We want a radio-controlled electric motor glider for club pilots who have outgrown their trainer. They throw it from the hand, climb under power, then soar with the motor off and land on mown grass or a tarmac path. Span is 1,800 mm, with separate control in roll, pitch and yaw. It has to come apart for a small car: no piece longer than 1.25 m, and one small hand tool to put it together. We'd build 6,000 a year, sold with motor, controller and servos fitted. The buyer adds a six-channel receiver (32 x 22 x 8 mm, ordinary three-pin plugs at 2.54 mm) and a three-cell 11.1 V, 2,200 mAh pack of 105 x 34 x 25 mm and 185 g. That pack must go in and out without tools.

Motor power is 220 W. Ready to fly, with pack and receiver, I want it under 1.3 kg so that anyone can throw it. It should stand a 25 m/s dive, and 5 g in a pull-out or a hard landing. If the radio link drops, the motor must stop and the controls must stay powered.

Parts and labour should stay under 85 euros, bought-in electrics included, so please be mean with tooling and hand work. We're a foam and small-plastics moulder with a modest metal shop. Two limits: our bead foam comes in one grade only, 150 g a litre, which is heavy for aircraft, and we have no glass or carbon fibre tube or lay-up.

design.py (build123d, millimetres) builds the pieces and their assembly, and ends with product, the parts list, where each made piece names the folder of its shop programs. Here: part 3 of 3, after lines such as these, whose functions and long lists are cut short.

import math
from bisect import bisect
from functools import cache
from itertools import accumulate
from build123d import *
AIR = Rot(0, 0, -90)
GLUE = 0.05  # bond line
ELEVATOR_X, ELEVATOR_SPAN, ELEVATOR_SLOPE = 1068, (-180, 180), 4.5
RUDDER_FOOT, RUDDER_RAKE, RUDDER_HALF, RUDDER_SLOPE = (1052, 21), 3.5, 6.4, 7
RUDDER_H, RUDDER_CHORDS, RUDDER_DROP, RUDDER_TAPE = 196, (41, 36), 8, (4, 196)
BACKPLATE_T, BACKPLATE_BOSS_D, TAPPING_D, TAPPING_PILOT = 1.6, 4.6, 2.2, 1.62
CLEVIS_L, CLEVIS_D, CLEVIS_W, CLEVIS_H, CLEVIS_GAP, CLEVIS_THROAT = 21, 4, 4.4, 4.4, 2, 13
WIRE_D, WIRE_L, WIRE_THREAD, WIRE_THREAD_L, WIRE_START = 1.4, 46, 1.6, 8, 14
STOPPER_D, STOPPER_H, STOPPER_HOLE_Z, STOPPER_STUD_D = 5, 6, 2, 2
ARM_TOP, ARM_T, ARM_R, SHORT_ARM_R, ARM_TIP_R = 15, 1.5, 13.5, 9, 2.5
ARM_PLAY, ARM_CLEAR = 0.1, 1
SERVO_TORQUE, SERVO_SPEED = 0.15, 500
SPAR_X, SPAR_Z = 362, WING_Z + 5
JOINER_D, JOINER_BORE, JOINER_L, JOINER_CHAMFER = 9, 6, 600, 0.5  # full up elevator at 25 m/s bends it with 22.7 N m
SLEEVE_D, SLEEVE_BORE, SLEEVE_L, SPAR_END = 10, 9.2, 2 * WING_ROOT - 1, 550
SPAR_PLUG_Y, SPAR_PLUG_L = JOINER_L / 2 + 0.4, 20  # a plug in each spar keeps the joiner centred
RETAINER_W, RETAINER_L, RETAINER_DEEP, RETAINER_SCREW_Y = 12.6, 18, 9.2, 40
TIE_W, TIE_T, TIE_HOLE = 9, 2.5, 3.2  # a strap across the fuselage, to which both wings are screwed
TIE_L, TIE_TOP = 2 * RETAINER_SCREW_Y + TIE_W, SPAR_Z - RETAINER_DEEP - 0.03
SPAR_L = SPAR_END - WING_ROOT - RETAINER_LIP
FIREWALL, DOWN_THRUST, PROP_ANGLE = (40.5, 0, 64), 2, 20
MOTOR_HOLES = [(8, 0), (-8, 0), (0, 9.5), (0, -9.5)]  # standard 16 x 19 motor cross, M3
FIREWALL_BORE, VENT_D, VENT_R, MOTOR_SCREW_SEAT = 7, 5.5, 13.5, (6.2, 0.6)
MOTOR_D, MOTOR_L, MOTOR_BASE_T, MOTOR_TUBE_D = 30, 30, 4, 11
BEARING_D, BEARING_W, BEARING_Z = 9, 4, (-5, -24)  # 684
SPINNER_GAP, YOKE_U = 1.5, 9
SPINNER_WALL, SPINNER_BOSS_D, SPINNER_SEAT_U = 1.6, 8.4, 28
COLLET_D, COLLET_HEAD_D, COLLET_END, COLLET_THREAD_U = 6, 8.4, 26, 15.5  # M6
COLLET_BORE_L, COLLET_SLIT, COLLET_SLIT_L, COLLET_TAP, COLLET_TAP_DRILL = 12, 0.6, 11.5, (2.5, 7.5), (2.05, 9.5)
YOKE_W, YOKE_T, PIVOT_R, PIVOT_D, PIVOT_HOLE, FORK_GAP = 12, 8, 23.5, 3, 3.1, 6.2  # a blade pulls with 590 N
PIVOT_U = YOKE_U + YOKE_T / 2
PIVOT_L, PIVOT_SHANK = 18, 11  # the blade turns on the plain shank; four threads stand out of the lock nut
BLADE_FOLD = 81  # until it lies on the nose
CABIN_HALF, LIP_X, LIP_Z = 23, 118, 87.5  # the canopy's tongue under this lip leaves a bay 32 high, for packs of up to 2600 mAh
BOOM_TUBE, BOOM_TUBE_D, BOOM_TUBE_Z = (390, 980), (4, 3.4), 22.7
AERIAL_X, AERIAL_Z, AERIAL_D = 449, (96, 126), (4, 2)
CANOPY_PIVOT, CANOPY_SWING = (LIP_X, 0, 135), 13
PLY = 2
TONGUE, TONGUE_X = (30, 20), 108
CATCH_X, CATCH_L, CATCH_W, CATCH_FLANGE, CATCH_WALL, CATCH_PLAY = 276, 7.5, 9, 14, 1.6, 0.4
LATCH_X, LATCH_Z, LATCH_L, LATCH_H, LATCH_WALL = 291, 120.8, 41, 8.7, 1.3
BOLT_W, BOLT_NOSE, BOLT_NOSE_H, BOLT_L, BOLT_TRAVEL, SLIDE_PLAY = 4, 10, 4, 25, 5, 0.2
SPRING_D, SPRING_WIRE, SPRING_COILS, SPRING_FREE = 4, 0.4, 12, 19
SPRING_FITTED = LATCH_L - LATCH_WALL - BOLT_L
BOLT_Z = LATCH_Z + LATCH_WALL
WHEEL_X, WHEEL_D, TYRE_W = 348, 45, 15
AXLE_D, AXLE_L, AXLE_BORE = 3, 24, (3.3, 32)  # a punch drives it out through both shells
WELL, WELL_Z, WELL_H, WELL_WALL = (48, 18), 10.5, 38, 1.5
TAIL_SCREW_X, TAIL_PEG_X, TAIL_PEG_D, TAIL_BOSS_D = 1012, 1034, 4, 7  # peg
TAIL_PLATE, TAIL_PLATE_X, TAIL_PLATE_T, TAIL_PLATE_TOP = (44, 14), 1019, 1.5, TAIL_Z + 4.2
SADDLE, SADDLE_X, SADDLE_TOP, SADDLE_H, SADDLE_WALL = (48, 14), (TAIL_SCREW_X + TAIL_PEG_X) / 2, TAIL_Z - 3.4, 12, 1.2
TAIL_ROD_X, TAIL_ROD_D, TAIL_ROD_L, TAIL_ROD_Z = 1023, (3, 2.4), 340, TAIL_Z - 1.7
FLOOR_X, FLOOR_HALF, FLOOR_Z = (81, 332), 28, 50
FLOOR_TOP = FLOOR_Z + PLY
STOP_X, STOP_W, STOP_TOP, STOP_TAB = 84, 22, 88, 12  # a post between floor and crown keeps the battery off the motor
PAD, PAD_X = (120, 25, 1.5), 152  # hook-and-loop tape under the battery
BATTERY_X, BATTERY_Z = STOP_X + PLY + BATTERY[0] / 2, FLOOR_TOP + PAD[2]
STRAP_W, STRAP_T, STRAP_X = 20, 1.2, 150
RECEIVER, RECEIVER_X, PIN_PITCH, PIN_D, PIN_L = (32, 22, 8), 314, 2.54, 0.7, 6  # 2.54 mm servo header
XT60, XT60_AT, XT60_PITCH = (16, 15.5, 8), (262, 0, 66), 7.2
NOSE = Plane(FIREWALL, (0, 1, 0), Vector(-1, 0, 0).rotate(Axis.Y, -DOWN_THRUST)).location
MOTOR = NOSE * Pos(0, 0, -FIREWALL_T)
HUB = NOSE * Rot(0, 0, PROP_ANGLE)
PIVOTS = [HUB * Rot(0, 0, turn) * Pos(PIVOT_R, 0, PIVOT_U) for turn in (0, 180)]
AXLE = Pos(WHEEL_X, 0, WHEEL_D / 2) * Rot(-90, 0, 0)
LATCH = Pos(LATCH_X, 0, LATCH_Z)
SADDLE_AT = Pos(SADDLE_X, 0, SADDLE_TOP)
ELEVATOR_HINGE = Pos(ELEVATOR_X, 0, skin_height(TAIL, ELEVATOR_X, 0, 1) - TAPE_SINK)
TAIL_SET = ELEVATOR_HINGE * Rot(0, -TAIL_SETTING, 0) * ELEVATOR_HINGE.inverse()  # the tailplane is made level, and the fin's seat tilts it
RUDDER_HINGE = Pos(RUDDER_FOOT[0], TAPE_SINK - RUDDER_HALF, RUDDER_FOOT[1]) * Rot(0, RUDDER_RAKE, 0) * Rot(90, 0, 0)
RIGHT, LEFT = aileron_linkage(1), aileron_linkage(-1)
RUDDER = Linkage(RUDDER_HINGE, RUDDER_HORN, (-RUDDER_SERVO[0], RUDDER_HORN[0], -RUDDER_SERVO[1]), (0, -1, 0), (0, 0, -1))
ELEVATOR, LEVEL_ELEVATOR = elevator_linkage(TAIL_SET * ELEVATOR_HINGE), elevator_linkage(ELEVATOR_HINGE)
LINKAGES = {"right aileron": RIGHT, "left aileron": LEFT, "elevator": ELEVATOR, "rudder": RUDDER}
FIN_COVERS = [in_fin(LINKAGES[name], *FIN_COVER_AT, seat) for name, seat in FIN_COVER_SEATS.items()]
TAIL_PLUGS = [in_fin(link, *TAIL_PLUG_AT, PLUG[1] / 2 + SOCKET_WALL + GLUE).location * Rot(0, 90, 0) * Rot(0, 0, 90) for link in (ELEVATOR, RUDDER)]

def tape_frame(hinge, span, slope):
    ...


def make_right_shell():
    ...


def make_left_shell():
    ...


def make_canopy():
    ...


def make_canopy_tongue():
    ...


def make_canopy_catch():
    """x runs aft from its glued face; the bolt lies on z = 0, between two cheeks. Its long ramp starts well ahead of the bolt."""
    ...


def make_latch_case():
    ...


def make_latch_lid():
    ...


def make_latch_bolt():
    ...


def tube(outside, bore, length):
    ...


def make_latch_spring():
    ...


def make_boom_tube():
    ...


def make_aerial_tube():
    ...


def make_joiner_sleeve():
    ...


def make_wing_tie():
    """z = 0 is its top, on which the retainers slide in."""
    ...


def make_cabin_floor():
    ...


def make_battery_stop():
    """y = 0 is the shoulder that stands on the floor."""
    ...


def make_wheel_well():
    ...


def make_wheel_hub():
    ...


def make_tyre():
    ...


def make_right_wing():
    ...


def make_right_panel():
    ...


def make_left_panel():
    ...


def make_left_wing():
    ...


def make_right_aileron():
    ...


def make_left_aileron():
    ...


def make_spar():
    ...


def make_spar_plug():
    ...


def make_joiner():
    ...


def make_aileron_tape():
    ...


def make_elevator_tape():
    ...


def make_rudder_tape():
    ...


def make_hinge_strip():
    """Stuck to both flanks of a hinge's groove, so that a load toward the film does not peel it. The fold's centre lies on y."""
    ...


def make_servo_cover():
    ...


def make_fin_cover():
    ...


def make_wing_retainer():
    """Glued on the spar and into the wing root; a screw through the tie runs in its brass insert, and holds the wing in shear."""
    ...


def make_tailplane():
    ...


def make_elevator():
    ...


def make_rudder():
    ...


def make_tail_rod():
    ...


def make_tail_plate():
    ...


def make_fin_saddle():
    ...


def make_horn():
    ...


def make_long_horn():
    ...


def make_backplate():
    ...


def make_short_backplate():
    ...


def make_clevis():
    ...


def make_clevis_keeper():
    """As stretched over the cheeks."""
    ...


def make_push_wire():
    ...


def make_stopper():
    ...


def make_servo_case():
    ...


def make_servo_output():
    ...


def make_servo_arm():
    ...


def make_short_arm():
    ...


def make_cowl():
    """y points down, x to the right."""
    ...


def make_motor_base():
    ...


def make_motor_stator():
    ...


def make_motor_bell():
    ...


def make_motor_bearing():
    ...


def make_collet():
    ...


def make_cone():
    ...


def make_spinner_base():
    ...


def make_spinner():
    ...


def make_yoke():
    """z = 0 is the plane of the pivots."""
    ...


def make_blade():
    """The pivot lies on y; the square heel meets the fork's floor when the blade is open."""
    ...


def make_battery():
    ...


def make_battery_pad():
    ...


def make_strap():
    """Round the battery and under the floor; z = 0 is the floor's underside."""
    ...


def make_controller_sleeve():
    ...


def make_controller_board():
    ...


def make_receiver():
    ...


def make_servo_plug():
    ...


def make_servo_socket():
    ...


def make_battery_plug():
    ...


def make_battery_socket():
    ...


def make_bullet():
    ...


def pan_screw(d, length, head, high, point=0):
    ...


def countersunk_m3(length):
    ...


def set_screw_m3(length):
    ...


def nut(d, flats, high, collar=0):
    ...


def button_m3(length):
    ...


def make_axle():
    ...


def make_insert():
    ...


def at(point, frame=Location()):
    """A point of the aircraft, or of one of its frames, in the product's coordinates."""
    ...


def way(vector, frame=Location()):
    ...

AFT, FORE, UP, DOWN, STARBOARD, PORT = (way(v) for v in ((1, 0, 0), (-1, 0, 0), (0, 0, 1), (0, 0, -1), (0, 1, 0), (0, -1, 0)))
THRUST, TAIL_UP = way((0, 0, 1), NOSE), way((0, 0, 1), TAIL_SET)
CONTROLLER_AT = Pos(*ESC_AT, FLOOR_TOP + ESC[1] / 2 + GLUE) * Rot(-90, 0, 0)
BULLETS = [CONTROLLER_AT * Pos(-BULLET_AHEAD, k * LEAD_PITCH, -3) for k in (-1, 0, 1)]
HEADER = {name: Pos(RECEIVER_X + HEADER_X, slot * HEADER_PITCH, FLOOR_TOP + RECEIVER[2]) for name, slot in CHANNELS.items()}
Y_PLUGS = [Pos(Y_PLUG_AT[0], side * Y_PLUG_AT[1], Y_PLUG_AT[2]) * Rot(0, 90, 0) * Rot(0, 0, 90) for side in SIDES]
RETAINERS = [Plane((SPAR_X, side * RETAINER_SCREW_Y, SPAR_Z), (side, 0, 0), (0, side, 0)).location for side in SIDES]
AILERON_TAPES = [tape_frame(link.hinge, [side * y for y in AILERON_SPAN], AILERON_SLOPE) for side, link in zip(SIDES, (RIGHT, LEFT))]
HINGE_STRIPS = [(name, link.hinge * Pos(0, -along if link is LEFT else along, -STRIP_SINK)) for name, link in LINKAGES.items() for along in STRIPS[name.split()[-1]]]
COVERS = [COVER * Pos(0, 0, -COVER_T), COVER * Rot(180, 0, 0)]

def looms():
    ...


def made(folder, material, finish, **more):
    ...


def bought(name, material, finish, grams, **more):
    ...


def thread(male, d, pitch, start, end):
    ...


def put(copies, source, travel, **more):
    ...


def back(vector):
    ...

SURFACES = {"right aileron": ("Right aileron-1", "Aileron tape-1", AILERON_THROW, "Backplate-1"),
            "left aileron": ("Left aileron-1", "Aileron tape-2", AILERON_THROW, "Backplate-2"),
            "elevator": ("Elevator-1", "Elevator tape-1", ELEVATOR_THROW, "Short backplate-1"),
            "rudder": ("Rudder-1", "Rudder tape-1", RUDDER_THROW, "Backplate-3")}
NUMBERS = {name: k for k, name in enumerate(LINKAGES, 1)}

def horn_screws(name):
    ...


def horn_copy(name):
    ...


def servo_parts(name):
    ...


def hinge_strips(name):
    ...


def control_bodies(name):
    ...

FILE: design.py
def control_joints(name):
    link, (_, tape, throw, _) = LINKAGES[name], SURFACES[name]
    hinge = lambda title, on, moves, point, axis, **more: {"name": title, "type": "hinge", "on": on, "moves": moves, "at": at(point), "axis": way(axis), **more}
    joints = [hinge(name, "airframe", name, link.pivot, link.hinge_axis, range=[-throw, throw], flexes=tape),
              hinge(f"{name} servo", "airframe", f"{name} arm", (link.arm * Pos(0, 0, ARM_TOP - ARM_T)).position, link.shaft),
              hinge(f"{name} swivel", f"{name} arm", f"{name} stopper" if name == "elevator" else f"{name} rod", link.stopper.position, link.shaft)]
    if name == "elevator":  # its arm swings level and its horn upright: the whole wire bends a little, here at one hinge
        joints.append(hinge("elevator wire", "elevator stopper", "elevator rod", link.post - link.ahead * 12, link.pin_axis,
                            range=[-3, 3], flexes=f"Push wire-{NUMBERS[name]}"))
    return joints


def control_loop(name):
    link = LINKAGES[name]
    # The elevator's clevis has a plain pin like the others; its play lets it skew by the three degrees that the arm asks for
    pin = {"type": "ball"} if name == "elevator" else {"axis": way(link.pin_axis)}
    return {"between": [f"{name} rod", name], "at": at(link.eye), **pin}


def control_drive(name):
    link, k = LINKAGES[name], NUMBERS[name]
    ratio = (link.eye - link.pivot).length / link.radius
    return {"joint": name, "by": [f"Servo case-{k}", f"Servo output-{k}"], "rated": round(SERVO_TORQUE / 3 * ratio, 3),
            "peak": round(SERVO_TORQUE * ratio, 3), "speed": round(SERVO_SPEED / ratio)}


def control_joins(name):
    k, (surface, tape, _, _) = NUMBERS[name], SURFACES[name]
    fixed = {"right aileron": "Right wing-1", "left aileron": "Left wing-1", "elevator": "Tailplane-1", "rudder": "Left shell-1"}[name]
    bed = fixed if "aileron" in name else "Left shell-1"
    return [[tape, fixed, "glue"], [tape, surface, "glue"], [f"Servo case-{k}", bed, "glue"], [f"Clevis keeper-{k}", f"Clevis-{k}", "press"],
            *[[strip, flank, "glue"] for strip in hinge_strips(name) for flank in (bed if name == "rudder" else fixed, surface)]]


def surface_steps(name):
    """Horn and backplate go onto the surface on the bench."""
    link, (surface, _, _, plate) = LINKAGES[name], SURFACES[name]
    out = way((0, 0, 1), link.horn)
    return {"group": name, "steps": [{"put": [surface]}, put(plate, back(out), 10), put(horn_copy(name), out, 10), put(", ".join(horn_screws(name)), out, 15)]}


def servo_steps(name, source):
    """Stopper and rod go onto the arm on the bench, then the servo into its pocket. The surface is set level by turning the clevis on its thread."""
    k, head, aft = NUMBERS[name], way(LINKAGES[name].shaft), back(way(LINKAGES[name].ahead))
    return [{"group": f"{name} rod", "steps": [{"put": [f"Push wire-{k}"]}, put(f"Clevis-{k}", aft, 12), put(f"Clevis keeper-{k}", back(aft), WIRE_START + WIRE_L)]},
            {"group": f"{name} servo", "steps": [{"put": servo_parts(name)}, put(f"Stopper-{k}", head, 4), put(f"Stopper nut-{k}", back(head), 3),
                                                 put(f"@{name} rod", aft, 20), put(f"Stopper screw-{k}", head, 4)]},
            put(f"@{name} servo", source, 30)]


def hinge_steps(name):
    """The film goes on first; the strips go into the groove while the surface is folded back."""
    out = way((0, 0, 1), LINKAGES[name].hinge)
    return [put(SURFACES[name][1], out, 5), put(", ".join(hinge_strips(name)), back(out), 20)]


def wing_steps(hand, outboard):
    name, wing = f"{hand.lower()} aileron", f"{hand} wing"
    k = NUMBERS[name]
    return [surface_steps(name),
            {"group": f"spar {k}", "steps": [{"put": [f"Wing retainer-{k}"]}, put(f"Retainer insert-{k}", DOWN, 8), put(f"Spar-{k}", outboard, RETAINER_L),
                                             put(f"Spar plug-{k}", outboard, SPAR_END - SPAR_PLUG_Y + 1)]},
            {"group": wing, "steps": [{"put": [f"{wing}-1"]}, put(f"@spar {k}", DOWN, 20), put(f"{hand} panel-1", DOWN, 60), put(f"@{name}", AFT, 50), *hinge_steps(name),
                                      *servo_steps(name, DOWN), {"put": [f"Servo cover-{k}"], "path": [[0, 0, -2], [-4 * v for v in outboard], [0, 0, -20]]}]},
            put(f"@{wing}", outboard, JOINER_L / 2), put(f"Retainer screw-{k}", DOWN, 8)]


if __name__ == "__main__":
    links = list(LINKAGES.values())
    servo_case, servo_output, servo_arm, stopper = make_servo_case(), make_servo_output(), make_servo_arm(), make_stopper()
    horn, long_backplate, clevis, keeper, push_wire = make_horn(), make_backplate(), make_clevis(), make_clevis_keeper(), make_push_wire()
    horn_screw, insert, fin_cover = pan_screw(TAPPING_D, 6.5, 4.2, 1.8, 1.8), make_insert(), make_fin_cover()
    stopper_screw, stopper_nut, hinge_strip = set_screw_m3(3), nut(1.6, 3.2, 1.3, 0.48), make_hinge_strip()
    spar, spar_plug, retainer, button_screw = make_spar(), make_spar_plug(), make_wing_retainer(), button_m3(6)
    aileron_tape, servo_cover, blade, bearing = make_aileron_tape(), make_servo_cover(), make_blade(), make_motor_bearing()
    pivot_screw, pivot_nut = button_m3(PIVOT_L), nut(PIVOT_D, 5.5, 2.4, 1.6)
    servo_plug, servo_socket, bullet = make_servo_plug(), make_servo_socket(), make_bullet()
    lengthwise = Rot(0, 0, 90)

    assembly = Compound(children=[
        AIR * make_left_shell(),  # Left shell-1
        AIR * make_right_shell(),  # Right shell-1
        AIR * Pos(BOOM_TUBE[0], 0, BOOM_TUBE_Z) * Rot(0, 90, 0) * make_boom_tube(),  # Boom tube-1
        AIR * Pos(AERIAL_X, 0, AERIAL_Z[0]) * make_aerial_tube(),  # Aerial tube-1
        AIR * Pos(SPAR_X, -SLEEVE_L / 2, SPAR_Z) * Rot(-90, 0, 0) * make_joiner_sleeve(),  # Joiner sleeve-1
        AIR * Pos(SPAR_X, 0, TIE_TOP) * make_wing_tie(),  # Wing tie-1
        AIR * Pos(0, 0, FLOOR_Z) * make_cabin_floor(),  # Cabin floor-1
        AIR * Pos(STOP_X, 0, FLOOR_TOP) * Plane.YZ.location * make_battery_stop(),  # Battery stop-1
        AIR * make_canopy(),  # Canopy-1
        AIR * Pos(TONGUE_X + TONGUE[0] / 2, 0, LIP_Z - PLY) * make_canopy_tongue(),  # Canopy tongue-1
        AIR * Pos(CATCH_X, 0, BOLT_Z - CATCH_PLAY) * make_canopy_catch(),  # Canopy catch-1
        AIR * LATCH * make_latch_case(),  # Latch case-1
        AIR * LATCH * Pos(0, 0, LATCH_H) * make_latch_lid(),  # Latch lid-1
        AIR * Pos(LATCH_X, 0, BOLT_Z + GLUE) * make_latch_bolt(),  # Latch bolt-1
        AIR * Pos(LATCH_X + BOLT_L, 0, BOLT_Z + SPRING_D / 2 + 0.1) * Rot(0, 90, 0) * make_latch_spring(),  # Latch spring-1
        AIR * Pos(WHEEL_X, 0, WELL_Z) * make_wheel_well(),  # Wheel well-1
        AIR * AXLE * make_wheel_hub(),  # Wheel hub-1
        AIR * AXLE * make_tyre(),  # Tyre-1
        AIR * AXLE * Pos(0, 0, -AXLE_L / 2) * make_axle(),  # Axle-1
        AIR * Pos(SPAR_X, -JOINER_L / 2, SPAR_Z) * Rot(-90, 0, 0) * make_joiner(),  # Joiner-1
        AIR * make_right_wing(),  # Right wing-1
        AIR * make_left_wing(),  # Left wing-1
        AIR * make_right_aileron(),  # Right aileron-1
        AIR * make_left_aileron(),  # Left aileron-1
        *[AIR * place * Pos(0, 0, SPAR_END - SPAR_L - RETAINER_SCREW_Y) * spar for place in RETAINERS],  # Spar
        *[AIR * place * Pos(0, 0, SPAR_PLUG_Y - RETAINER_SCREW_Y) * spar_plug for place in RETAINERS],  # Spar plug
        AIR * make_right_panel(),  # Right panel-1
        AIR * make_left_panel(),  # Left panel-1
        *[AIR * place * retainer for place in RETAINERS],  # Wing retainer
        *[AIR * place * Pos(0, RETAINER_DEEP, 0) * Rot(-90, 0, 0) * insert for place in RETAINERS],  # Retainer insert
        *[AIR * place * Pos(0, SPAR_Z - TIE_TOP + TIE_T, 0) * Rot(-90, 0, 0) * button_screw for place in RETAINERS],  # Retainer screw
        *[AIR * place * servo_cover for place in COVERS],  # Servo cover
        *[AIR * place * lengthwise * aileron_tape for place in AILERON_TAPES],  # Aileron tape
        AIR * TAIL_SET * make_tailplane(),  # Tailplane-1
        AIR * TAIL_SET * make_elevator(),  # Elevator-1
        AIR * make_rudder(),  # Rudder-1
        AIR * TAIL_SET * tape_frame(ELEVATOR_HINGE, ELEVATOR_SPAN, ELEVATOR_SLOPE) * lengthwise * make_elevator_tape(),  # Elevator tape-1
        AIR * tape_frame(RUDDER_HINGE, RUDDER_TAPE, RUDDER_SLOPE) * lengthwise * make_rudder_tape(),  # Rudder tape-1
        *[AIR * place * hinge_strip for _, place in HINGE_STRIPS],  # Hinge strip
        AIR * TAIL_SET * Pos(TAIL_ROD_X, -TAIL_ROD_L / 2, TAIL_ROD_Z) * Rot(-90, 0, 0) * make_tail_rod(),  # Tail rod-1
        AIR * TAIL_SET * Pos(TAIL_PLATE_X, 0, TAIL_PLATE_TOP) * make_tail_plate(),  # Tail plate-1
        AIR * TAIL_SET * SADDLE_AT * make_fin_saddle(),  # Fin saddle-1
        AIR * TAIL_SET * Pos(TAIL_SCREW_X, 0, SADDLE_TOP) * insert,  # Saddle insert-1
        AIR * TAIL_SET * Pos(TAIL_SCREW_X, 0, TAIL_PLATE_TOP) * countersunk_m3(12),  # Tail screw-1
        *[AIR * plane.location * fin_cover for plane in FIN_COVERS],  # Fin cover
        *[AIR * link.servo * servo_case for link in links],  # Servo case
        *[AIR * link.arm * servo_output for link in links],  # Servo output
        *[AIR * link.arm * servo_arm for link in (RIGHT, LEFT, RUDDER)],  # Servo arm
        AIR * ELEVATOR.arm * make_short_arm(),  # Short arm-1
        *[AIR * link.stopper * stopper for link in links],  # Stopper
        *[AIR * link.stopper_screw * stopper_screw for link in links],  # Stopper screw
        *[AIR * link.stopper_nut * stopper_nut for link in links],  # Stopper nut
        *[AIR * link.wire * push_wire for link in links],  # Push wire
        *[AIR * link.clevis * clevis for link in links],  # Clevis
        *[AIR * link.clevis * keeper for link in links],  # Clevis keeper
        *[AIR * link.horn * horn for link in (RIGHT, LEFT, RUDDER)],  # Horn
        AIR * ELEVATOR.horn * make_long_horn(),  # Long horn-1
        *[AIR * link.backplate * long_backplate for link in (RIGHT, LEFT, RUDDER)],  # Backplate
        AIR * ELEVATOR.backplate * make_short_backplate(),  # Short backplate-1
        *[AIR * place * horn_screw for link in links for place in link.screws],  # Horn screw
        AIR * NOSE * make_cowl(),  # Cowl-1
        *[AIR * NOSE * Pos(x, y, -MOTOR_SCREW_SEAT[1]) * button_screw for x, y in MOTOR_HOLES],  # Motor screw
        AIR * MOTOR * make_motor_base(),  # Motor base-1
        AIR * MOTOR * make_motor_stator(),  # Motor stator-1
        AIR * MOTOR * make_motor_bell(),  # Motor bell-1
        *[AIR * MOTOR * Pos(0, 0, z) * bearing for z in BEARING_Z],  # Motor bearing
        AIR * HUB * make_collet(),  # Collet-1
        AIR * HUB * make_cone(),  # Cone-1
        AIR * HUB * make_spinner_base(),  # Spinner base-1
        AIR * HUB * Pos(0, 0, PIVOT_U) * make_yoke(),  # Yoke-1
        AIR * HUB * Pos(0, 0, YOKE_U + YOKE_T) * tube(12, 6.4, 1.6),  # Propeller washer-1
        AIR * HUB * Pos(0, 0, YOKE_U + YOKE_T + 1.6) * nut(COLLET_D, 10, 5.2),  # Propeller nut-1
        AIR * HUB * make_spinner(),  # Spinner-1
        AIR * HUB * Pos(0, 0, SPINNER_SEAT_U) * pan_screw(COLLET_TAP[0], 8, 5, 2.1),  # Spinner screw-1
        *[AIR * place * blade for place in PIVOTS],  # Blade
        *[AIR * place * Rot(-90, 0, 0) * Pos(0, 0, YOKE_W / 2) * pivot_screw for place in PIVOTS],  # Pivot screw
        *[AIR * place * Rot(90, 0, 0) * Pos(0, 0, YOKE_W / 2) * pivot_nut for place in PIVOTS],  # Pivot nut
        AIR * Pos(PAD_X, 0, FLOOR_TOP) * make_battery_pad(),  # Battery pad-1
        AIR * Pos(BATTERY_X, 0, BATTERY_Z) * make_battery(),  # Battery-1
        AIR * Pos(STRAP_X, 0, FLOOR_Z) * make_strap(),  # Battery strap-1
        AIR * CONTROLLER_AT * Rot(180, 0, 0) * make_controller_board(),  # Controller board-1
        AIR * CONTROLLER_AT * make_controller_sleeve(),  # Controller sleeve-1
        AIR * Pos(RECEIVER_X, 0, FLOOR_TOP) * make_receiver(),  # Receiver-1
        *[AIR * place * servo_plug for place in (*HEADER.values(), *Y_PLUGS, *TAIL_PLUGS)],  # Servo plug
        *[AIR * place * servo_socket for place in (*Y_PLUGS, *TAIL_PLUGS)],  # Servo socket

        AIR * Pos(XT60_AT) * make_battery_plug(),  # Battery plug-1
        AIR * Pos(XT60_AT) * make_battery_socket(),  # Battery socket-1
        *[AIR * place * bullet for place in BULLETS],  # Bullet
    ])

    SERVO = "9 g servo with single arm, plastic gears, 4.8 V, 0.15 N m, 0.12 s for 60 degrees"
    OUTRUNNER = "brushless outrunner motor 2415, 1150 KV, 11.1 V 20 A, 30 A for 15 s, shaft 4"
    CONTROLLER = "brushless speed controller 40 A, 11.1 V, with brake, over-current, thermal and low-voltage cut-off, and 5 V 3 A regulator"
    pivot_ways = [way((0, 1, 0), place) for place in PIVOTS]

    product = {
        "name": "Electric motor glider, 1800 mm",
        "yearly": 6000,
        "pieces": {
            "Left shell": made("left_shell", "foam", "white plastic"),
            "Right shell": made("right_shell", "foam", "white plastic"),
            "Canopy": made("canopy", "foam", "black paint"),
            "Right wing": made("right_wing", "foam", "white plastic"),
            "Left wing": made("left_wing", "foam", "white plastic"),
            "Right aileron": made("right_aileron", "foam", "white plastic"),
            "Left aileron": made("left_aileron", "foam", "white plastic"),
            "Tailplane": made("tailplane", "foam", "white plastic"),
            "Elevator": made("elevator", "foam", "white plastic"),
            "Rudder": made("rudder", "foam", "white plastic"),
            "Right panel": made("right_panel", "foam", "white plastic"),
            "Left panel": made("left_panel", "foam", "white plastic"),
            # Spars, sleeve and stiffeners are thin drawn tube
            "Spar": made("spar", "aluminium 7075-T6", "aluminium"),
            "Joiner sleeve": made("joiner_sleeve", "aluminium 6061-T6", "aluminium"),
            "Boom tube": made("boom_tube", "aluminium 6061-T6", "aluminium"),
            "Tail rod": made("tail_rod", "aluminium 6061-T6", "aluminium"),
            "Spar plug": made("spar_plug", "beech", "beech"),
            "Wing tie": made("wing_tie", "PA6", "white plastic"),
            "Aerial tube": made("aerial_tube", "PVC", "white plastic"),
            "Joiner": made("joiner", "aluminium 7075-T6", "aluminium"),
            "Cabin floor": made("cabin_floor", "plywood", "plywood"),
            "Battery stop": made("battery_stop", "plywood", "plywood"),
            "Canopy tongue": made("canopy_tongue", "plywood", "plywood"),
            "Canopy catch": made("canopy_catch", "ABS", "black plastic"),
            "Latch case": made("latch_case", "ABS", "white plastic"),
            "Latch lid": made("latch_lid", "ABS", "white plastic"),
            "Latch bolt": made("latch_bolt", "acetal (POM)", "white plastic"),
            "Latch spring": made("latch_spring", "stainless steel 304", "stainless steel"),
            "Wheel well": made("wheel_well", "ABS", "white plastic"),
            "Wheel hub": made("wheel_hub", "PA6", "light grey plastic"),
            "Tyre": made("tyre", "foam", "black rubber"),  # foam rubber
            "Wing retainer": made("wing_retainer", "PA6-GF30", "white plastic"),
            "Fin cover": made("fin_cover", "PET", "white plastic"),
            "Servo cover": made("servo_cover", "PET", "white plastic"),
            "Aileron tape": made("aileron_tape", "PET", "white plastic", flexible=True),
            "Elevator tape": made("elevator_tape", "PET", "white plastic", flexible=True),
            "Rudder tape": made("rudder_tape", "PET", "white plastic", flexible=True),
            "Hinge strip": made("hinge_strip", "fabric", "white fabric"),
            "Tail plate": made("tail_plate", "ABS", "white plastic"),
            "Fin saddle": made("fin_saddle", "ABS", "white plastic"),
            "Horn": made("horn", "PA6", "white plastic"),
            "Long horn": made("long_horn", "PA6", "white plastic"),
            "Backplate": made("backplate", "PA6", "white plastic"),
            "Short backplate": made("short_backplate", "PA6", "white plastic"),
            "Clevis": made("clevis", "PA6", "white plastic", flexible=True, set=True,
                           threads=[thread(False, WIRE_THREAD, 0.35, [CLEVIS_THROAT, 0, 0], [CLEVIS_L, 0, 0])]),
            "Push wire": made("push_wire", "stainless steel 304", "stainless steel", flexible=True,
                              threads=[thread(True, WIRE_THREAD, 0.35, [0, 0, 0], [WIRE_THREAD_L, 0, 0])]),
            "Cowl": made("cowl", "PA6-GF30", "#f1efe6 plastic"),
            "Collet": made("collet", "aluminium 7075-T6", "aluminium",
                           threads=[thread(True, COLLET_D, 1, [0, 0, COLLET_END], [0, 0, COLLET_THREAD_U]),
                                    thread(False, COLLET_TAP[0], 0.45, [0, 0, COLLET_END], [0, 0, COLLET_END - COLLET_TAP[1]])]),
            "Cone": made("cone", "aluminium 6061-T6", "aluminium"),
            "Yoke": made("yoke", "aluminium 6061-T6", "red anodised"),
            "Spinner base": made("spinner_base", "PA6-GF30", "black plastic"),
            "Spinner": made("spinner", "ABS", "black plastic"),
            "Blade": made("blade", "PA6-GF30", "black plastic"),
            "Axle": bought("grooved pin 3 x 24, half-length taper grooves, stainless, ISO 8745", "stainless steel", "stainless steel", 1.3),
            "Retainer insert": {"bought": "INSERT M3x4"},
            "Saddle insert": {"bought": "INSERT M3x4"},
            "Horn screw": {"bought": "TAPPING 2.2x6.5"},
            "Retainer screw": {"bought": "ISO7380 M3x6", "finish": "blackened steel"},
            "Tail screw": {"bought": "ISO10642 M3x12"},
            # These three kinds of screw carry a locking patch.
            "Stopper screw": {"bought": "ISO4026 M3x3"},
            "Motor screw": {"bought": "ISO7380 M3x6"},
            "Spinner screw": {"bought": "ISO7045 M2.5x8"},
            "Stopper nut": {"bought": "ISO10511 M1.6"},
            "Propeller washer": {"bought": "ISO7089 M6"},
            "Propeller nut": {"bought": "ISO4032 M6"},  # runs on by finger until the taper bites, then the yoke is held; the motor's torque tightens it
            "Pivot screw": bought("folding propeller pivot screw M3 x 18, button head, plain shank 11, class 10.9", "alloy steel", "blackened steel", 1.2,
                                  threads=[thread(True, PIVOT_D, 0.5, [0, 0, -PIVOT_SHANK], [0, 0, -PIVOT_L])]),
            "Pivot nut": {"bought": "ISO10511 M3"},  # run up to the fork and no further, so that the blade swings free
            "Stopper": bought("linkage stopper for 1.4 mm wire, 5 x 6", "brass", "nickel", 0.8,
                              threads=[thread(False, 3, 0.5, [0, 0, STOPPER_HOLE_Z], [0, 0, STOPPER_H]),
                                       thread(True, 1.6, 0.35, [0, 0, -ARM_T - 2 * ARM_PLAY], [0, 0, -ARM_T - 2 * ARM_PLAY - 1.8])]),
            "Clevis keeper": bought("clevis keeper ring, silicone tube 2.5 x 5, 5 long", "silicone", "white rubber", 0.08),
            "Servo case": bought(SERVO, "pa6, glass-filled", "black plastic", 8.3),
            "Servo output": bought(SERVO, "pom", "white plastic", 0.3),
            "Servo arm": bought(SERVO, "pom", "white plastic", 0.4),
            "Short arm": bought(SERVO, "pom", "white plastic", 0.3),
            "Motor base": bought(OUTRUNNER, "aluminium 7075", "black anodised", 8,
                                 threads=[thread(False, 3, 0.5, [x, y, 0], [x, y, -MOTOR_BASE_T]) for x, y in MOTOR_HOLES]),
            "Motor stator": bought(OUTRUNNER, "copper on silicon steel", "copper", 28),
            "Motor bell": bought(OUTRUNNER, "aluminium and steel", "grey anodised", 27),
            "Motor bearing": bought(OUTRUNNER, "steel", "steel", 1),
            "Controller board": bought(CONTROLLER, "FR4", "green plastic", 37),
            "Controller sleeve": bought(CONTROLLER, "PVC", "black plastic", 3),
            "Receiver": bought("radio receiver 2.4 GHz, 6 channels, 5 V, with failsafe", "ABS", "dark grey plastic", 10),
            # The pack's balance lead is left off
            "Battery": bought("lithium polymer flight pack 3S, 11.1 V 2200 mAh 30C", "lithium polymer", "blue plastic", 185),
            "Battery pad": bought("hook-and-loop tape pair, self-adhesive, 25 x 120", "fabric", "black fabric", 2),
            "Battery strap": bought("hook-and-loop battery strap 20 x 200", "fabric", "black fabric", 3),
            "Battery plug": bought("XT60 plug, 60 A", "PA6", "yellow plastic", 3.5),
            "Battery socket": bought("XT60 socket, 60 A", "PA6", "yellow plastic", 3.5),
            "Bullet": bought("bullet connector pair 3.5 mm, sleeved", "brass", "black plastic", 1.5),
            "Servo plug": bought("servo plug, 3 pins at 2.54", "PA6", "black plastic", 0.4),
            "Servo socket": bought("servo socket, 3 pins at 2.54", "PA6", "black plastic", 0.6)},
        "bodies": {
            "airframe": ["Left shell-1"],
            "propeller": ["Motor bell-1", "Collet-1", "Cone-1", "Spinner base-1", "Yoke-1", "Propeller washer-1", "Propeller nut-1", "Spinner-1", "Spinner screw-1",
                          "Pivot screw-1", "Pivot screw-2", "Pivot nut-1", "Pivot nut-2"],
            "blade 1": ["Blade-1"],
            "blade 2": ["Blade-2"],
            "wheel": ["Wheel hub-1", "Tyre-1"],
            "latch": ["Latch bolt-1"],
            "canopy": ["Canopy-1", "Canopy tongue-1", "Canopy catch-1"],
            **{body: copies for name in LINKAGES for body, copies in control_bodies(name).items()}},
        "joins": [
            ["Right shell-1", "Left shell-1", "glue"],
            *[[f"{piece}-1", shell, "glue"] for shell in ("Left shell-1", "Right shell-1")
              for piece in ("Boom tube", "Aerial tube", "Joiner sleeve", "Wing tie", "Cabin floor", "Battery stop", "Latch case", "Wheel well", "Fin saddle")],
            *[["Cowl-1", shell, "glue"] for shell in ("Left shell-1", "Right shell-1")],  # contact glue, which peels for a change of motor
            ["Battery stop-1", "Cabin floor-1", "glue"], ["Battery pad-1", "Cabin floor-1", "glue"],
            ["Latch lid-1", "Latch case-1", "glue"], ["Canopy tongue-1", "Canopy-1", "glue"], ["Canopy catch-1", "Canopy-1", "glue"],
            ["Collet-1", "Motor bell-1", "clamp"],  # the propeller nut draws its slit head into the cone
            ["Axle-1", "Wheel well-1", "press"], ["Tyre-1", "Wheel hub-1", "glue"],
            # The knurled inserts are melted in
            ["Saddle insert-1", "Fin saddle-1", "press"], *[[f"Retainer insert-{k}", f"Wing retainer-{k}", "press"] for k in (1, 2)],
            ["Tail plate-1", "Tailplane-1", "glue"], ["Tail rod-1", "Tailplane-1", "glue"], *[[f"Fin cover-{k}", "Right shell-1", "glue"] for k in (1, 2)],
            *[[f"{piece}-{k}", wing, "glue"] for k, wing in ((1, "Right wing-1"), (2, "Left wing-1")) for piece in ("Spar", "Wing retainer", "Servo cover")],
            *[[f"{piece}-{k}", f"Spar-{k}", "glue"] for k in (1, 2) for piece in ("Spar plug", "Wing retainer")],
            ["Right panel-1", "Right wing-1", "glue"], ["Left panel-1", "Left wing-1", "glue"],
            *[join for name in LINKAGES for join in control_joins(name)],
            # Controller, receiver and sockets sit on pads of tape that peel off, and the strap closes by hook and loop
            *[[copy, "Cabin floor-1", "glue"] for copy in ("Controller sleeve-1", "Receiver-1", "Servo socket-1", "Servo socket-2")],
            *[[f"Servo socket-{k}", "Left shell-1", "glue"] for k in (3, 4)],
            ["Battery strap-1", "Battery-1", "tie"], ["Battery strap-1", "Cabin floor-1", "tie"],
            # Plugs hold by their sprung contacts and pull off by hand
            ["Battery socket-1", "Battery plug-1", "press"],
            *[[f"Servo plug-{k}", "Receiver-1", "press"] for k in (1, 2, 3, 4)], *[[f"Servo plug-{4 + k}", f"Servo socket-{k}", "press"] for k in (1, 2, 3, 4)]],
        "joints": [
            {"name": "propeller", "type": "hinge", "on": "airframe", "moves": "propeller", "at": at((0, 0, BEARING_Z[0]), MOTOR), "axis": THRUST},
            *[{"name": f"blade {k}", "type": "hinge", "on": "propeller", "moves": f"blade {k}", "at": at((0, 0, 0), place), "axis": axis,
               "range": [0, BLADE_FOLD], "holds_by": "load"} for k, place, axis in zip((1, 2), PIVOTS, pivot_ways)],
            *[joint for name in LINKAGES for joint in control_joints(name)],
            {"name": "wheel", "type": "hinge", "on": "airframe", "moves": "wheel", "at": at((0, 0, 0), AXLE), "axis": STARBOARD},
            {"name": "latch", "type": "slide", "on": "airframe", "moves": "latch", "at": at((LATCH_X + BOLT_L / 2, 0, BOLT_Z + 3)),
             "axis": AFT, "range": [0, BOLT_TRAVEL]},
            # The canopy has no hinge: it is tipped up on its tongue and lifted away
            {"name": "canopy", "type": "turn-slide", "on": "airframe", "moves": "canopy", "at": at(CANOPY_PIVOT), "axis": UP, "about": PORT,
             "range": {"turn": [0, CANOPY_SWING], "slide": [0, 40]}, "loose": True, "after": {"latch": BOLT_TRAVEL, "canopy.turn": CANOPY_SWING}}],
        "slings": [[strip, "airframe", name] for name in LINKAGES for strip in hinge_strips(name)],
        "loops": [control_loop(name) for name in LINKAGES],
        "stops": [*[{"joint": f"blade {k}", "at": 0, "between": [f"Blade-{k}", "Yoke-1"]} for k in (1, 2)],
                  *[{"joint": "latch", "at": end, "between": ["Latch bolt-1", "Latch lid-1"]} for end in (0, BOLT_TRAVEL)]],
        "springs": [{"copy": "Latch spring-1", "from": ["latch", at((LATCH_X + BOLT_L, 0, BOLT_Z + SPRING_D / 2 + 0.1))],
                     "to": ["airframe", at((LATCH_X + BOLT_L + SPRING_FITTED, 0, BOLT_Z + SPRING_D / 2 + 0.1))]}],
        "drives": [{"joint": "propeller", "by": ["Motor stator-1", "Motor bell-1"], "rated": 0.17, "peak": 0.25, "speed": 57000},
                   *[control_drive(name) for name in LINKAGES]],
        # Rails: 11.1 V, 66 A from the battery through the XT60 pair, the only isolation, to the 40 A controller;
        #        5 V, 3 A from the controller's regulator through the throttle lead to the receiver's header.
        # Motor: 20 A, three phases from the controller through 3.5 mm bullets; sensorless, braked by the controller so that the blades fold.
        # Aileron servos: 0.7 A each, by the Y-lead and the groove under each wing; on one channel, they go as far down as up.
        # Elevator and rudder servos: 0.7 A each, a channel each, by extension leads through the boom to a socket beside each. Each servo reads its own potentiometer.
        # Stop: without a signal, at over-current or heat, or on a low battery, the controller cuts the motor and keeps the 5 V on.
        # Such aircraft carry no fuse: one that blew in flight would take the controls with it. The pack is charged outside.
        "cables": looms(),
        "order": [
            {"put": ["Left shell-1"]},
            put("Wheel well-1", STARBOARD, 40),
            put("Latch case-1", STARBOARD, 20),
            {"group": "saddle", "steps": [{"put": ["Fin saddle-1"]}, put("Saddle insert-1", TAIL_UP, 8)]},
            put("@saddle", STARBOARD, 15),
            put("Boom tube-1, Aerial tube-1", STARBOARD, 15),
            {"group": "floor", "steps": [{"put": ["Cabin floor-1"]}, put("Battery stop-1", UP, 5), put("Battery pad-1", UP, 5)]},
            put("@floor", STARBOARD, 60),
            put("Servo socket-3, Servo socket-4", STARBOARD, 15),  # with their extension leads, which are laid in the open shell
            put("Right shell-1", STARBOARD, 60),
            put("Joiner sleeve-1, Wing tie-1", STARBOARD, TIE_L + 5),
            {"group": "wheel", "steps": [{"put": ["Wheel hub-1"]}, put("Tyre-1", STARBOARD, 20)]},
            put("@wheel", DOWN, 50), put("Axle-1", STARBOARD, 50),
            # The motor is screwed into the cowl on the bench and its leads are tucked behind the hook; both then go on from the front.
            {"group": "nose", "steps": [{"put": ["Cowl-1"]}, put("Motor base-1, Motor stator-1, Motor bell-1, Motor bearing-1, Motor bearing-2", back(THRUST), 60),
                                        put("Motor screw-1, Motor screw-2, Motor screw-3, Motor screw-4", THRUST, 10)]},
            put("@nose", THRUST, 30),
            *[{"put": [f"Servo plug-{k}"], "path": [way((0, 0, PIN_L + 1.3), place), way((0, 20, 0))]} for k, place in zip((7, 8), TAIL_PLUGS)],
            surface_steps("rudder"), put("@rudder", AFT, 50), *hinge_steps("rudder"),
            *servo_steps("elevator", STARBOARD), *servo_steps("rudder", STARBOARD), put("Fin cover-1, Fin cover-2", STARBOARD, 20),
            surface_steps("elevator"),
            {"group": "tail", "steps": [{"put": ["Tailplane-1"]}, put("Tail rod-1", back(TAIL_UP), 8), put("Tail plate-1", TAIL_UP, 20),
                                        put("@elevator", AFT, 40), *hinge_steps("elevator")]},
            put("@tail", TAIL_UP, 30), put("Tail screw-1", TAIL_UP, 20),
            put("Joiner-1", STARBOARD, JOINER_L),
            *wing_steps("Right", STARBOARD),
            *wing_steps("Left", PORT),
            {"group": "blades", "steps": [{"put": ["Yoke-1"]}, *[step for k, place, axis in zip((1, 2), PIVOTS, pivot_ways) for step in (
                put(f"Blade-{k}", way((1, 0, 0), place), 12), put(f"Pivot screw-{k}", axis, 20), put(f"Pivot nut-{k}", back(axis), 7))]]},
            put("Collet-1", THRUST, 15), put("Cone-1", THRUST, 30), put("Spinner base-1", THRUST, 30), put("@blades", THRUST, 25),
            put("Propeller washer-1", THRUST, 15), put("Propeller nut-1", THRUST, 12), put("Spinner-1", THRUST, 25), put("Spinner screw-1", THRUST, 25),
            put("Controller board-1, Controller sleeve-1", UP, 90),
            {"put": ["Bullet-1", "Bullet-2", "Bullet-3"], "path": [way((0, -5, 0)), way((0, 0, 90))]},
            {"group": "radio", "steps": [{"put": ["Receiver-1"]}, put("Servo plug-1, Servo plug-2, Servo plug-3, Servo plug-4", UP, 10)]},
            {"put": ["@radio"], "path": [way((0, 0, 1)), way((-70, 0, 0)), way((0, 0, 90))]},
            *[step for k in (1, 2) for step in ({"group": f"wing lead {k}", "steps": [{"put": [f"Servo socket-{k}"]}, put(f"Servo plug-{4 + k}", AFT, 10)]},
                                                put(f"@wing lead {k}", UP, 80))],
            {"put": ["Battery-1"], "path": [way((0, 0, 2)), way((LIP_X - STOP_X, 0, 0)), way((0, 0, 90))]},
            {"put": ["Battery strap-1"], "in_place": "tied"},
            {"group": "power plug", "steps": [{"put": ["Battery plug-1"]}, put("Battery socket-1", FORE, 12)]},
            put("@power plug", UP, 60),
            {"group": "canopy", "steps": [{"put": ["Canopy-1"]}, put("Canopy tongue-1", DOWN, 20), put("Canopy catch-1", AFT, 15)]},
            put("@canopy", UP, 60, turn={"at": at(CANOPY_PIVOT), "axis": PORT, "angle": CANOPY_SWING}),
            {"put": ["Latch bolt-1"], "path": [way((BOLT_NOSE + 1, 0, 0)), way((0, 0, 15))]}, put("Latch spring-1", UP, 12), put("Latch lid-1", UP, 8)],
        "show": [
            {"move": {"propeller": 720, "right aileron": -20, "left aileron": 20, "rudder": 25}, "seconds": 1.2, "steady": True},
            {"move": {"propeller": 1620, "right aileron": 20, "left aileron": -20, "rudder": -25}, "seconds": 1.5, "steady": True},
            {"move": {"propeller": 2160, "right aileron": 0, "left aileron": 0, "rudder": 0, "elevator": -15}, "seconds": 1, "steady": True},
            {"move": {"propeller": 2520 - PROP_ANGLE, "elevator": 15, "wheel": 360}, "seconds": 1.2},
            {"move": {"blade 1": BLADE_FOLD, "blade 2": BLADE_FOLD, "elevator": 0}, "seconds": 1.2}],
        "balances": True,  # it flies; on the ground it leans on wheel, skid and one wing tip
        "spec": {"size": [1800, 1100, None], "grams": 925 + 185 + 10, "volts": 11.1, "watts": 220}}
